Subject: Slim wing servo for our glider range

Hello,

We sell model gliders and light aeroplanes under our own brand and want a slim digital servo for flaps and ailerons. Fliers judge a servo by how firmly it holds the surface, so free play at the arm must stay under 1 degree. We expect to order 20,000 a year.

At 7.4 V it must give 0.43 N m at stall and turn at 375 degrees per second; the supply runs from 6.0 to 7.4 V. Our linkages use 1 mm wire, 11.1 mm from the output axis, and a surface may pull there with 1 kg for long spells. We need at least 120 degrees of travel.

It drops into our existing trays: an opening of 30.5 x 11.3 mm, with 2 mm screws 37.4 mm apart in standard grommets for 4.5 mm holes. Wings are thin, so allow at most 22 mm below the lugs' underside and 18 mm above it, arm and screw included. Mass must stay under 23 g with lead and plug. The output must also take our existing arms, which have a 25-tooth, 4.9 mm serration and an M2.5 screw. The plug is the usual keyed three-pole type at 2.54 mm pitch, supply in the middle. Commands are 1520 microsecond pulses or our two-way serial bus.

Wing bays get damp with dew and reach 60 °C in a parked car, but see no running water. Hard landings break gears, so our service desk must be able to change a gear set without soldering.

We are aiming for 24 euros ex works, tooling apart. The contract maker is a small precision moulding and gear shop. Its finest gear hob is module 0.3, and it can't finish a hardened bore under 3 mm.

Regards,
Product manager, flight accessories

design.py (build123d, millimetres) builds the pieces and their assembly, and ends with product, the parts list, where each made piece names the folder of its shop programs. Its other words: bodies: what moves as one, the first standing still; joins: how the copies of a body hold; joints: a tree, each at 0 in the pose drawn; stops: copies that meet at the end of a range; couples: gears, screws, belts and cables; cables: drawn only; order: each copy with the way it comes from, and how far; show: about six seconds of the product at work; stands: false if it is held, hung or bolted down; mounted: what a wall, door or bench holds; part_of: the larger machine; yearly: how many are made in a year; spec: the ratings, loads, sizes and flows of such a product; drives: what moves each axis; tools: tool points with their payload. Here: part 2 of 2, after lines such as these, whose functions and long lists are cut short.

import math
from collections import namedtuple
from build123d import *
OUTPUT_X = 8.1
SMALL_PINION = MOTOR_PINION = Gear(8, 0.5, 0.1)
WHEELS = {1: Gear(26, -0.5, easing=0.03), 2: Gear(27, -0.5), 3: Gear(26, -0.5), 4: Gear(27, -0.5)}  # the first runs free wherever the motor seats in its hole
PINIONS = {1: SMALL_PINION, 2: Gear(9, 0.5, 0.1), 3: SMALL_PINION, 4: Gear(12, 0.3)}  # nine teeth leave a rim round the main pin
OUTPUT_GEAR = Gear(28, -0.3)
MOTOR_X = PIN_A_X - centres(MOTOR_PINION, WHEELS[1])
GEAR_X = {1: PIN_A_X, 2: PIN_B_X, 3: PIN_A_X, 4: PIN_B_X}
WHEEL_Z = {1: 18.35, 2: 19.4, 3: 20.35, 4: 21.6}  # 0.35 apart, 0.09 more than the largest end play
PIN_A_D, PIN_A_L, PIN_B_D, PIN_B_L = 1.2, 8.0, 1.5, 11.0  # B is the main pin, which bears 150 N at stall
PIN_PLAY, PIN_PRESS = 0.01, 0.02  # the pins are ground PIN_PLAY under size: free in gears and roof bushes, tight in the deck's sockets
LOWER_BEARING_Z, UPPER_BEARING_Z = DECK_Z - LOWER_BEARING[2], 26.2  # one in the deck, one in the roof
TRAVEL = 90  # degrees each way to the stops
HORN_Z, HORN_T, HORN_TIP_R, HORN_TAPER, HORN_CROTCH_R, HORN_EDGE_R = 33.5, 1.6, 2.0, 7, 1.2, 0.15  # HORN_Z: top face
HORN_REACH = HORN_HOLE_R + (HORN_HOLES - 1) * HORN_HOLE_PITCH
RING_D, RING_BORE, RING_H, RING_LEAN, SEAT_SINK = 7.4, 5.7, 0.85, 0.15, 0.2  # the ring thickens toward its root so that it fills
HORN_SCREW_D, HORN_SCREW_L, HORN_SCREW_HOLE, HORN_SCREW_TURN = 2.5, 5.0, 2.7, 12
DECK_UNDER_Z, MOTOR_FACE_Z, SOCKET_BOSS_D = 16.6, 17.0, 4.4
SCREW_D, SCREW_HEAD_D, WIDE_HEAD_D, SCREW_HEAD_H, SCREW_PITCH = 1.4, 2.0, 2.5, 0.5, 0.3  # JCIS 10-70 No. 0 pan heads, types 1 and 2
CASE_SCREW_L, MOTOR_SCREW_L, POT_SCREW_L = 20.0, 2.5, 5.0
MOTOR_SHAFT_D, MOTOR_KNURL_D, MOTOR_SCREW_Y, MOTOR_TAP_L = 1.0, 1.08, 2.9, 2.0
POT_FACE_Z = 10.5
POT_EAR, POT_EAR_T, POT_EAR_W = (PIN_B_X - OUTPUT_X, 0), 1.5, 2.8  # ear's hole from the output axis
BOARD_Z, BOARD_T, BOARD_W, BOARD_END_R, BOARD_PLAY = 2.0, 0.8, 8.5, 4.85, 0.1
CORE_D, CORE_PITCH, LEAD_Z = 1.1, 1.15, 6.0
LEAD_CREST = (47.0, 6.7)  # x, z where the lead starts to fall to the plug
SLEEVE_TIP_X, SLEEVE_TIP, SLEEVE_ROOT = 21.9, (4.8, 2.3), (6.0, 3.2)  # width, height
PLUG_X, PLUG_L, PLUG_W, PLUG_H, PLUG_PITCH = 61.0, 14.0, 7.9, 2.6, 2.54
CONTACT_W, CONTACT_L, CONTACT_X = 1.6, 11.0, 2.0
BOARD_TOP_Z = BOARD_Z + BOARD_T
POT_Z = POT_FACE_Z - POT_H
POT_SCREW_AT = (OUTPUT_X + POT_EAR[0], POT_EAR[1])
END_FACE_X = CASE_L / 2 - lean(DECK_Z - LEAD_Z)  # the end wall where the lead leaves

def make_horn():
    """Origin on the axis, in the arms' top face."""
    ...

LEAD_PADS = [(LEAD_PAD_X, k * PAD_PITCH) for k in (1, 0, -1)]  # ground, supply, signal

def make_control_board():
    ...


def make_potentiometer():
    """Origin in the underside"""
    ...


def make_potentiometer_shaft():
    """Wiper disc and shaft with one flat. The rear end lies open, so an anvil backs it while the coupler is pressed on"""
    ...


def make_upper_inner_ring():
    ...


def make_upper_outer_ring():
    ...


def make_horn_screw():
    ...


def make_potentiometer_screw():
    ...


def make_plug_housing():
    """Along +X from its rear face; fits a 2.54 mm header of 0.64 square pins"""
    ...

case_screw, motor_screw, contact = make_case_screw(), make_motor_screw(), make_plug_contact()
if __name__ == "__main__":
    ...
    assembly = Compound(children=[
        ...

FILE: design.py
        Location((OUTPUT_X, 0, UPPER_BEARING_Z)) * make_upper_inner_ring(),  # Upper bearing inner ring-1
        Location((OUTPUT_X, 0, UPPER_BEARING_Z)) * make_upper_outer_ring(),  # Upper bearing outer ring-1
        Location((OUTPUT_X, 0, HORN_Z)) * make_horn(),  # Horn-1
        Location((OUTPUT_X, 0, HORN_Z - SEAT_SINK), (0, 0, HORN_SCREW_TURN)) * make_horn_screw(),  # Horn screw-1
        Location((OUTPUT_X, 0, POT_Z)) * make_potentiometer(),  # Potentiometer-1
        Location((OUTPUT_X, 0, POT_Z)) * make_potentiometer_shaft(),  # Potentiometer shaft-1
        Location((*POT_SCREW_AT, POT_FACE_Z - POT_EAR_T), (180, 0, 0)) * make_potentiometer_screw(),  # Potentiometer screw-1
        Location((0, 0, BOARD_Z)) * make_control_board(),  # Control board-1
        Location((PLUG_X, 0, PLUG_H / 2)) * make_plug_housing(),  # Plug housing-1
        *[Location((PLUG_X + CONTACT_X, k * PLUG_PITCH, PLUG_H / 2)) * contact for k in (1, 0, -1)],  # Plug contact
    ])

# ================================================================ product
BLACK = "#2b2b2d plastic"
MOTOR = "brushed DC motor 8 x 10 x 14, rare-earth magnets, 7.4 V, 15800 rpm and 0.04 A unloaded, 3.0 mNm and 0.75 A at stall, knurled 1 mm shaft"
POT = "rotary potentiometer 5 kOhm linear, 8 mm, 220 deg, 1.5 mm D shaft, 1 mNm, three 5 mm board pins"
PLUG = "J-type servo plug, keyed, 3 crimp contacts at 2.54 mm, 3 A"
LOWER, UPPER = "ball bearing 682X 2.5x6x1.8, greased", "ball bearing MR85 5x8x2, greased"
STEEL = "case-hardening steel 16MnCr5"
WHEEL_MATERIAL = {1: "brass C360", 2: "alloy steel 42CrMo4", 3: STEEL, 4: STEEL}  # 42CrMo4 as sold, 30 HRC; the last two are case-hardened
STAGES = {1: "First", 2: "Second", 3: "Third", 4: "Fourth"}
Z_UP, Z_DOWN, X_OUT = [0, 0, 1], [0, 0, -1], [1, 0, 0]


def made(folder, material, finish):
    return {"folder": folder, "material": material, "finish": finish}


def bought(name, material, finish, grams, **more):
    return {"bought": name, "material": material, "finish": finish, "grams": grams, **more}


def bought_screw(kind, length, pitch, grams):
    thread = {"male": True, "d": SCREW_D, "pitch": pitch, "from": [0, 0, 0], "to": [0, 0, -length]}
    return bought(f"{kind} x {length:g}, cross recess, JCIS 10-70", "steel", "blackened steel", grams, threads=[thread])


def bought_pin(d, length, grams):
    return bought(f"ground pin {d - PIN_PLAY:g} x {length:g}, 0/-0.003, 100Cr6 at 60 HRC", "bearing steel 100Cr6", "steel", grams)


def hinge(name, x, z):
    return {"name": name, "type": "hinge", "on": "case", "moves": name, "at": [x, 0, z], "axis": Z_UP}


def put(copies, way, travel):
    return {"put": copies, "from": way, "travel": travel}


def lead_core(pad, k, colour):
    """From the board up, round into the sleeve, and out to the plug."""
    y = k * CORE_PITCH
    return {"d": CORE_D, "finish": colour, "through": [
        ["case", [*pad, BOARD_TOP_Z], [0.3, 0, 1]],
        ["case", [END_FACE_X - 1.4, y, LEAD_Z], X_OUT],
        ["case", [SLEEVE_TIP_X, y, LEAD_Z], X_OUT],
        ["case", [LEAD_CREST[0], y, LEAD_CREST[1]], X_OUT],
        ["case", [PLUG_X - 1, k * PLUG_PITCH, PLUG_H / 2], X_OUT],
        ["case", [PLUG_X + CONTACT_X, k * PLUG_PITCH, PLUG_H / 2], X_OUT]]}


product = {
    "name": "Slim digital RC servo",
    "yearly": 20000,
    "part_of": "model aircraft",
    "stands": False,
    "mounted": ["Top case-1"],  # screwed to the airframe by its two lugs
    "pieces": {
        "Top case": made("top_case", "PBT-GF30", BLACK),
        "Middle case": made("middle_case", "PBT-GF30", BLACK),
        "Bottom cover": made("bottom_cover", "PBT-GF30", BLACK),
        "Horn": made("horn", "PA6-GF30", BLACK),
        "Label": made("label", "PET", "#101216 plastic"),
        "Cable sleeve": made("cable_sleeve", "TPE", "black rubber"),
        "Coupler": made("coupler", "acetal (POM)", "white plastic"),
        "Output gear": made("output_gear", STEEL, "steel"),
        "Motor pinion": made("motor_pinion", "brass C360", "brass"),
        **{f"{STAGES[s]} wheel": made(f"wheel_{s}", WHEEL_MATERIAL[s], "brass" if s == 1 else "steel") for s in STAGES},
        **{f"{STAGES[s]} pinion": made(f"pinion_{s}", STEEL, "steel") for s in STAGES},
        "Pin bush": made("pin_bush", "brass C360", "brass"),
        "Main pin bush": made("main_pin_bush", "brass C360", "brass"),
        "Pin socket": made("pin_socket", "brass C360", "brass"),
        "Main pin socket": made("main_pin_socket", "brass C360", "brass"),
        "Control board": made("control_board", "FR4", "green plastic"),
        "Gear pin": bought_pin(PIN_A_D, PIN_A_L, 0.07),
        "Main gear pin": bought_pin(PIN_B_D, PIN_B_L, 0.15),
        "Horn screw": {"bought": "ISO7045 M2.5x5", "finish": "blackened steel"},  # its thread has a nylon locking patch
        "Case screw": bought_screw("pan head tapping screw 1.4", CASE_SCREW_L, -0.45, 0.24),
        "Potentiometer screw": bought_screw("pan head tapping screw 1.4", POT_SCREW_L, -0.45, 0.06),
        "Motor screw": bought_screw("patch-locked pan head screw M1.4", MOTOR_SCREW_L, SCREW_PITCH, 0.04),
        "Motor can": bought(MOTOR, "steel", "zinc steel", 4.4, threads=[
            {"male": False, "d": SCREW_D, "pitch": SCREW_PITCH, "from": [0, y, 0], "to": [0, y, -MOTOR_TAP_L]} for y in (-MOTOR_SCREW_Y, MOTOR_SCREW_Y)]),
        "Motor rotor": bought(MOTOR, "steel", "steel", 1.6),
        "Potentiometer": bought(POT, "PBT-GF30", "#1f4f8f plastic", 0.5),
        "Potentiometer shaft": bought(POT, "brass", "brass", 0.3),
        "Lower bearing inner ring": bought(LOWER, "steel", "steel", 0.06),
        "Lower bearing outer ring": bought(LOWER, "steel", "steel", 0.15),
        "Upper bearing inner ring": bought(UPPER, "steel", "steel", 0.1),
        "Upper bearing outer ring": bought(UPPER, "steel", "steel", 0.18),
        "Plug housing": bought(PLUG, "PA6", "black plastic", 0.25),
        "Plug contact": bought(PLUG, "brass", "gold", 0.08),
    },
    "bodies": {
        "case": ["Middle case-1", "Top case-1", "Bottom cover-1"],
        "output": ["Output gear-1", "Horn-1", "Horn screw-1", "Coupler-1", "Potentiometer shaft-1", "Lower bearing inner ring-1", "Upper bearing inner ring-1"],
        **{f"gear {s}": [f"{name} wheel-1", f"{name} pinion-1"] for s, name in STAGES.items()},
        "rotor": ["Motor rotor-1", "Motor pinion-1"],
    },
    "joins": [
        *[[socket, "Middle case-1", "overmould"] for socket in ("Pin socket-1", "Main pin socket-1")],
        *[[seat, "Top case-1", "overmould"] for seat in ("Pin bush-1", "Main pin bush-1")],
        ["Gear pin-1", "Pin socket-1", "press"],
        ["Main gear pin-1", "Main pin socket-1", "press"],
        *[[f"{name} pinion-1", f"{name} wheel-1", "press"] for name in STAGES.values()],
        ["Motor pinion-1", "Motor rotor-1", "press"],
        ["Coupler-1", "Potentiometer shaft-1", "press"],
        ["Lower bearing outer ring-1", "Middle case-1", "press"],
        ["Upper bearing outer ring-1", "Top case-1", "press"],
        ["Control board-1", "Motor can-1", "solder"],  # by the motor's two terminals
        ["Control board-1", "Potentiometer-1", "solder"],  # by its three pins
        ["Label-1", "Top case-1", "glue"],
    ],
    "joints": [
        {**hinge("output", OUTPUT_X, UPPER_BEARING_Z), "range": [-TRAVEL, TRAVEL]},
        *[hinge(f"gear {s}", GEAR_X[s], WHEEL_Z[s]) for s in STAGES],
        hinge("rotor", MOTOR_X, MOTOR_FACE_Z),
    ],
    "stops": [{"joint": "output", "at": end, "between": ["Output gear-1", "Middle case-1"]} for end in (-TRAVEL, TRAVEL)],
    # the motor drives the train; the ratios are listed from the output back
    "couples": [
        {"follows": "gear 4", "drive": "output", "ratio": -OUTPUT_GEAR.teeth / PINIONS[4].teeth, "between": ["Fourth pinion-1", "Output gear-1"]},
        *[{"follows": f"gear {s}", "drive": f"gear {s + 1}", "ratio": -WHEELS[s + 1].teeth / PINIONS[s].teeth,
           "between": [f"{STAGES[s]} pinion-1", f"{STAGES[s + 1]} wheel-1"]} for s in (3, 2, 1)],
        {"follows": "rotor", "drive": "gear 1", "ratio": -WHEELS[1].teeth / MOTOR_PINION.teeth, "between": ["Motor pinion-1", "First wheel-1"]},
    ],
    # The motor has 9.9 ohms and 4.23 mN m/A; behind 0.2 ohms of bridge and lead it stalls at 0.73 A and 2.9 mN m.
    # 2.9 mN m x 249.5 x 60% = 0.43 N m at stall, a quarter of it for good; 15600 rpm with the train's drag / 249.5 = 375 deg/s
    "drives": [{"joint": "output", "by": ["Motor can-1", "Motor rotor-1"], "rated": 0.11, "peak": 0.43, "speed": 375, "brake": False}],
    "tools": [{"on": "Horn-1", "at": [OUTPUT_X, -HORN_REACH, HORN_Z], "payload_kg": 1.0}],  # the lasting torque, at the outer hole
    # Rails: VBAT, 6.0 to 7.4 V and 0.75 A at stall, from the receiver by the plug (3 A) and the red and black cores to J1;
    #        +3V3, 10 mA, from the regulator U2.
    # Motor: H-bridge Q1 to Q4 (10 A) on VBAT behind the gate driver U3; it brakes, and no command shorts a leg. Both terminals are soldered through the board.
    #        The firmware drops to 25% duty (0.3 W in the winding) when the output has stood for 2 s under full drive.
    # Potentiometer: three pins soldered through the board, to +3V3, ground and, by R3, the converter input of the controller U1.
    # Command: pulse width or two-way serial bus, by the white core and R1 to U1.
    # There is no holding brake and no stop button: cutting the receiver's supply takes the torque off.
    "cables": [lead_core(pad, k, colour) for pad, k, colour in zip(LEAD_PADS, (1, 0, -1), ("black plastic", "#e2502c plastic", "white plastic"))],
    "order": [
        {"put": ["Pin socket-1", "Main pin socket-1"]},
        put(["Middle case-1"], Z_DOWN, 7),  # moulded round the sockets
        put(["Lower bearing inner ring-1", "Lower bearing outer ring-1"], Z_UP, 8),
        put(["Gear pin-1", "Main gear pin-1"], Z_UP, 12),  # pressed to the sockets' floors, with an anvil under the empty deck
        {"group": "motor", "steps": [{"put": ["Motor can-1", "Motor rotor-1"]}, put(["Motor pinion-1"], Z_UP, 4)]},
        put(["@motor"], Z_DOWN, 20),
        put(["Motor screw-1", "Motor screw-2"], Z_UP, 12),
        # lubricant: 0.1 g of synthetic lithium-soap gear grease, NLGI 1, on both pins, the pinions' ends and all five meshes; none under the deck
        *[step for s, name in STAGES.items() for step in (
            {"group": f"compound gear {s}", "steps": [{"put": [f"{name} wheel-1"]}, put([f"{name} pinion-1"], Z_UP, 4)]},
            put([f"@compound gear {s}"], Z_UP, 12))],
        put(["Output gear-1"], Z_UP, 15),
        {"group": "roof", "steps": [
            {"put": ["Pin bush-1", "Main pin bush-1"]},
            put(["Top case-1"], Z_UP, 14),  # moulded round the bushes
            put(["Upper bearing inner ring-1", "Upper bearing outer ring-1"], Z_DOWN, 15)]},
        put(["@roof"], Z_UP, 19),
        # the sensor follows the gears: its coupler slips onto the tang with both flats toward +Y, which is mid-travel
        {"group": "sensor", "steps": [{"put": ["Potentiometer-1", "Potentiometer shaft-1"]}, put(["Coupler-1"], Z_UP, 4)]},
        put(["@sensor"], Z_DOWN, 18),
        put(["Potentiometer screw-1"], Z_DOWN, 18),
        put(["Control board-1"], Z_DOWN, 6),  # with its lead on; the five terminals are soldered from below, in the open
        put(["Cable sleeve-1"], Z_DOWN, 10),
        put(["Bottom cover-1"], Z_DOWN, 10),
        put([f"Case screw-{n}" for n in (1, 2, 3, 4)], Z_DOWN, 23),
        put(["Label-1"], Z_UP, 6),
        put(["Horn-1"], Z_UP, 6),
        put(["Horn screw-1"], Z_UP, 8),
        put(["Plug housing-1", "Plug contact-1", "Plug contact-2", "Plug contact-3"], X_OUT, 10),
    ],
    "show": [
        {"move": {"output": 65}, "seconds": 1.0},
        {"move": {"output": -65}, "seconds": 1.6},
        {"move": {"output": 20}, "seconds": 1.0},
        {"move": {"output": -20}, "seconds": 0.6},
        {"move": {"output": 85}, "seconds": 1.1},
        {"move": {"output": 0}, "seconds": 0.9},
    ],
    "spec": {
        "size": [None, None, 35.4],
        "grams": 20.5,
        "volts": 7.4,
        "loads": [
            {"joint": "output", "newton_metres": 0.43},
            {"on": "Horn-1", "newtons": 39, "way": X_OUT, "at": [OUTPUT_X, -HORN_REACH, HORN_Z - HORN_T / 2]},  # the pushrod at stall
        ],
    },
}
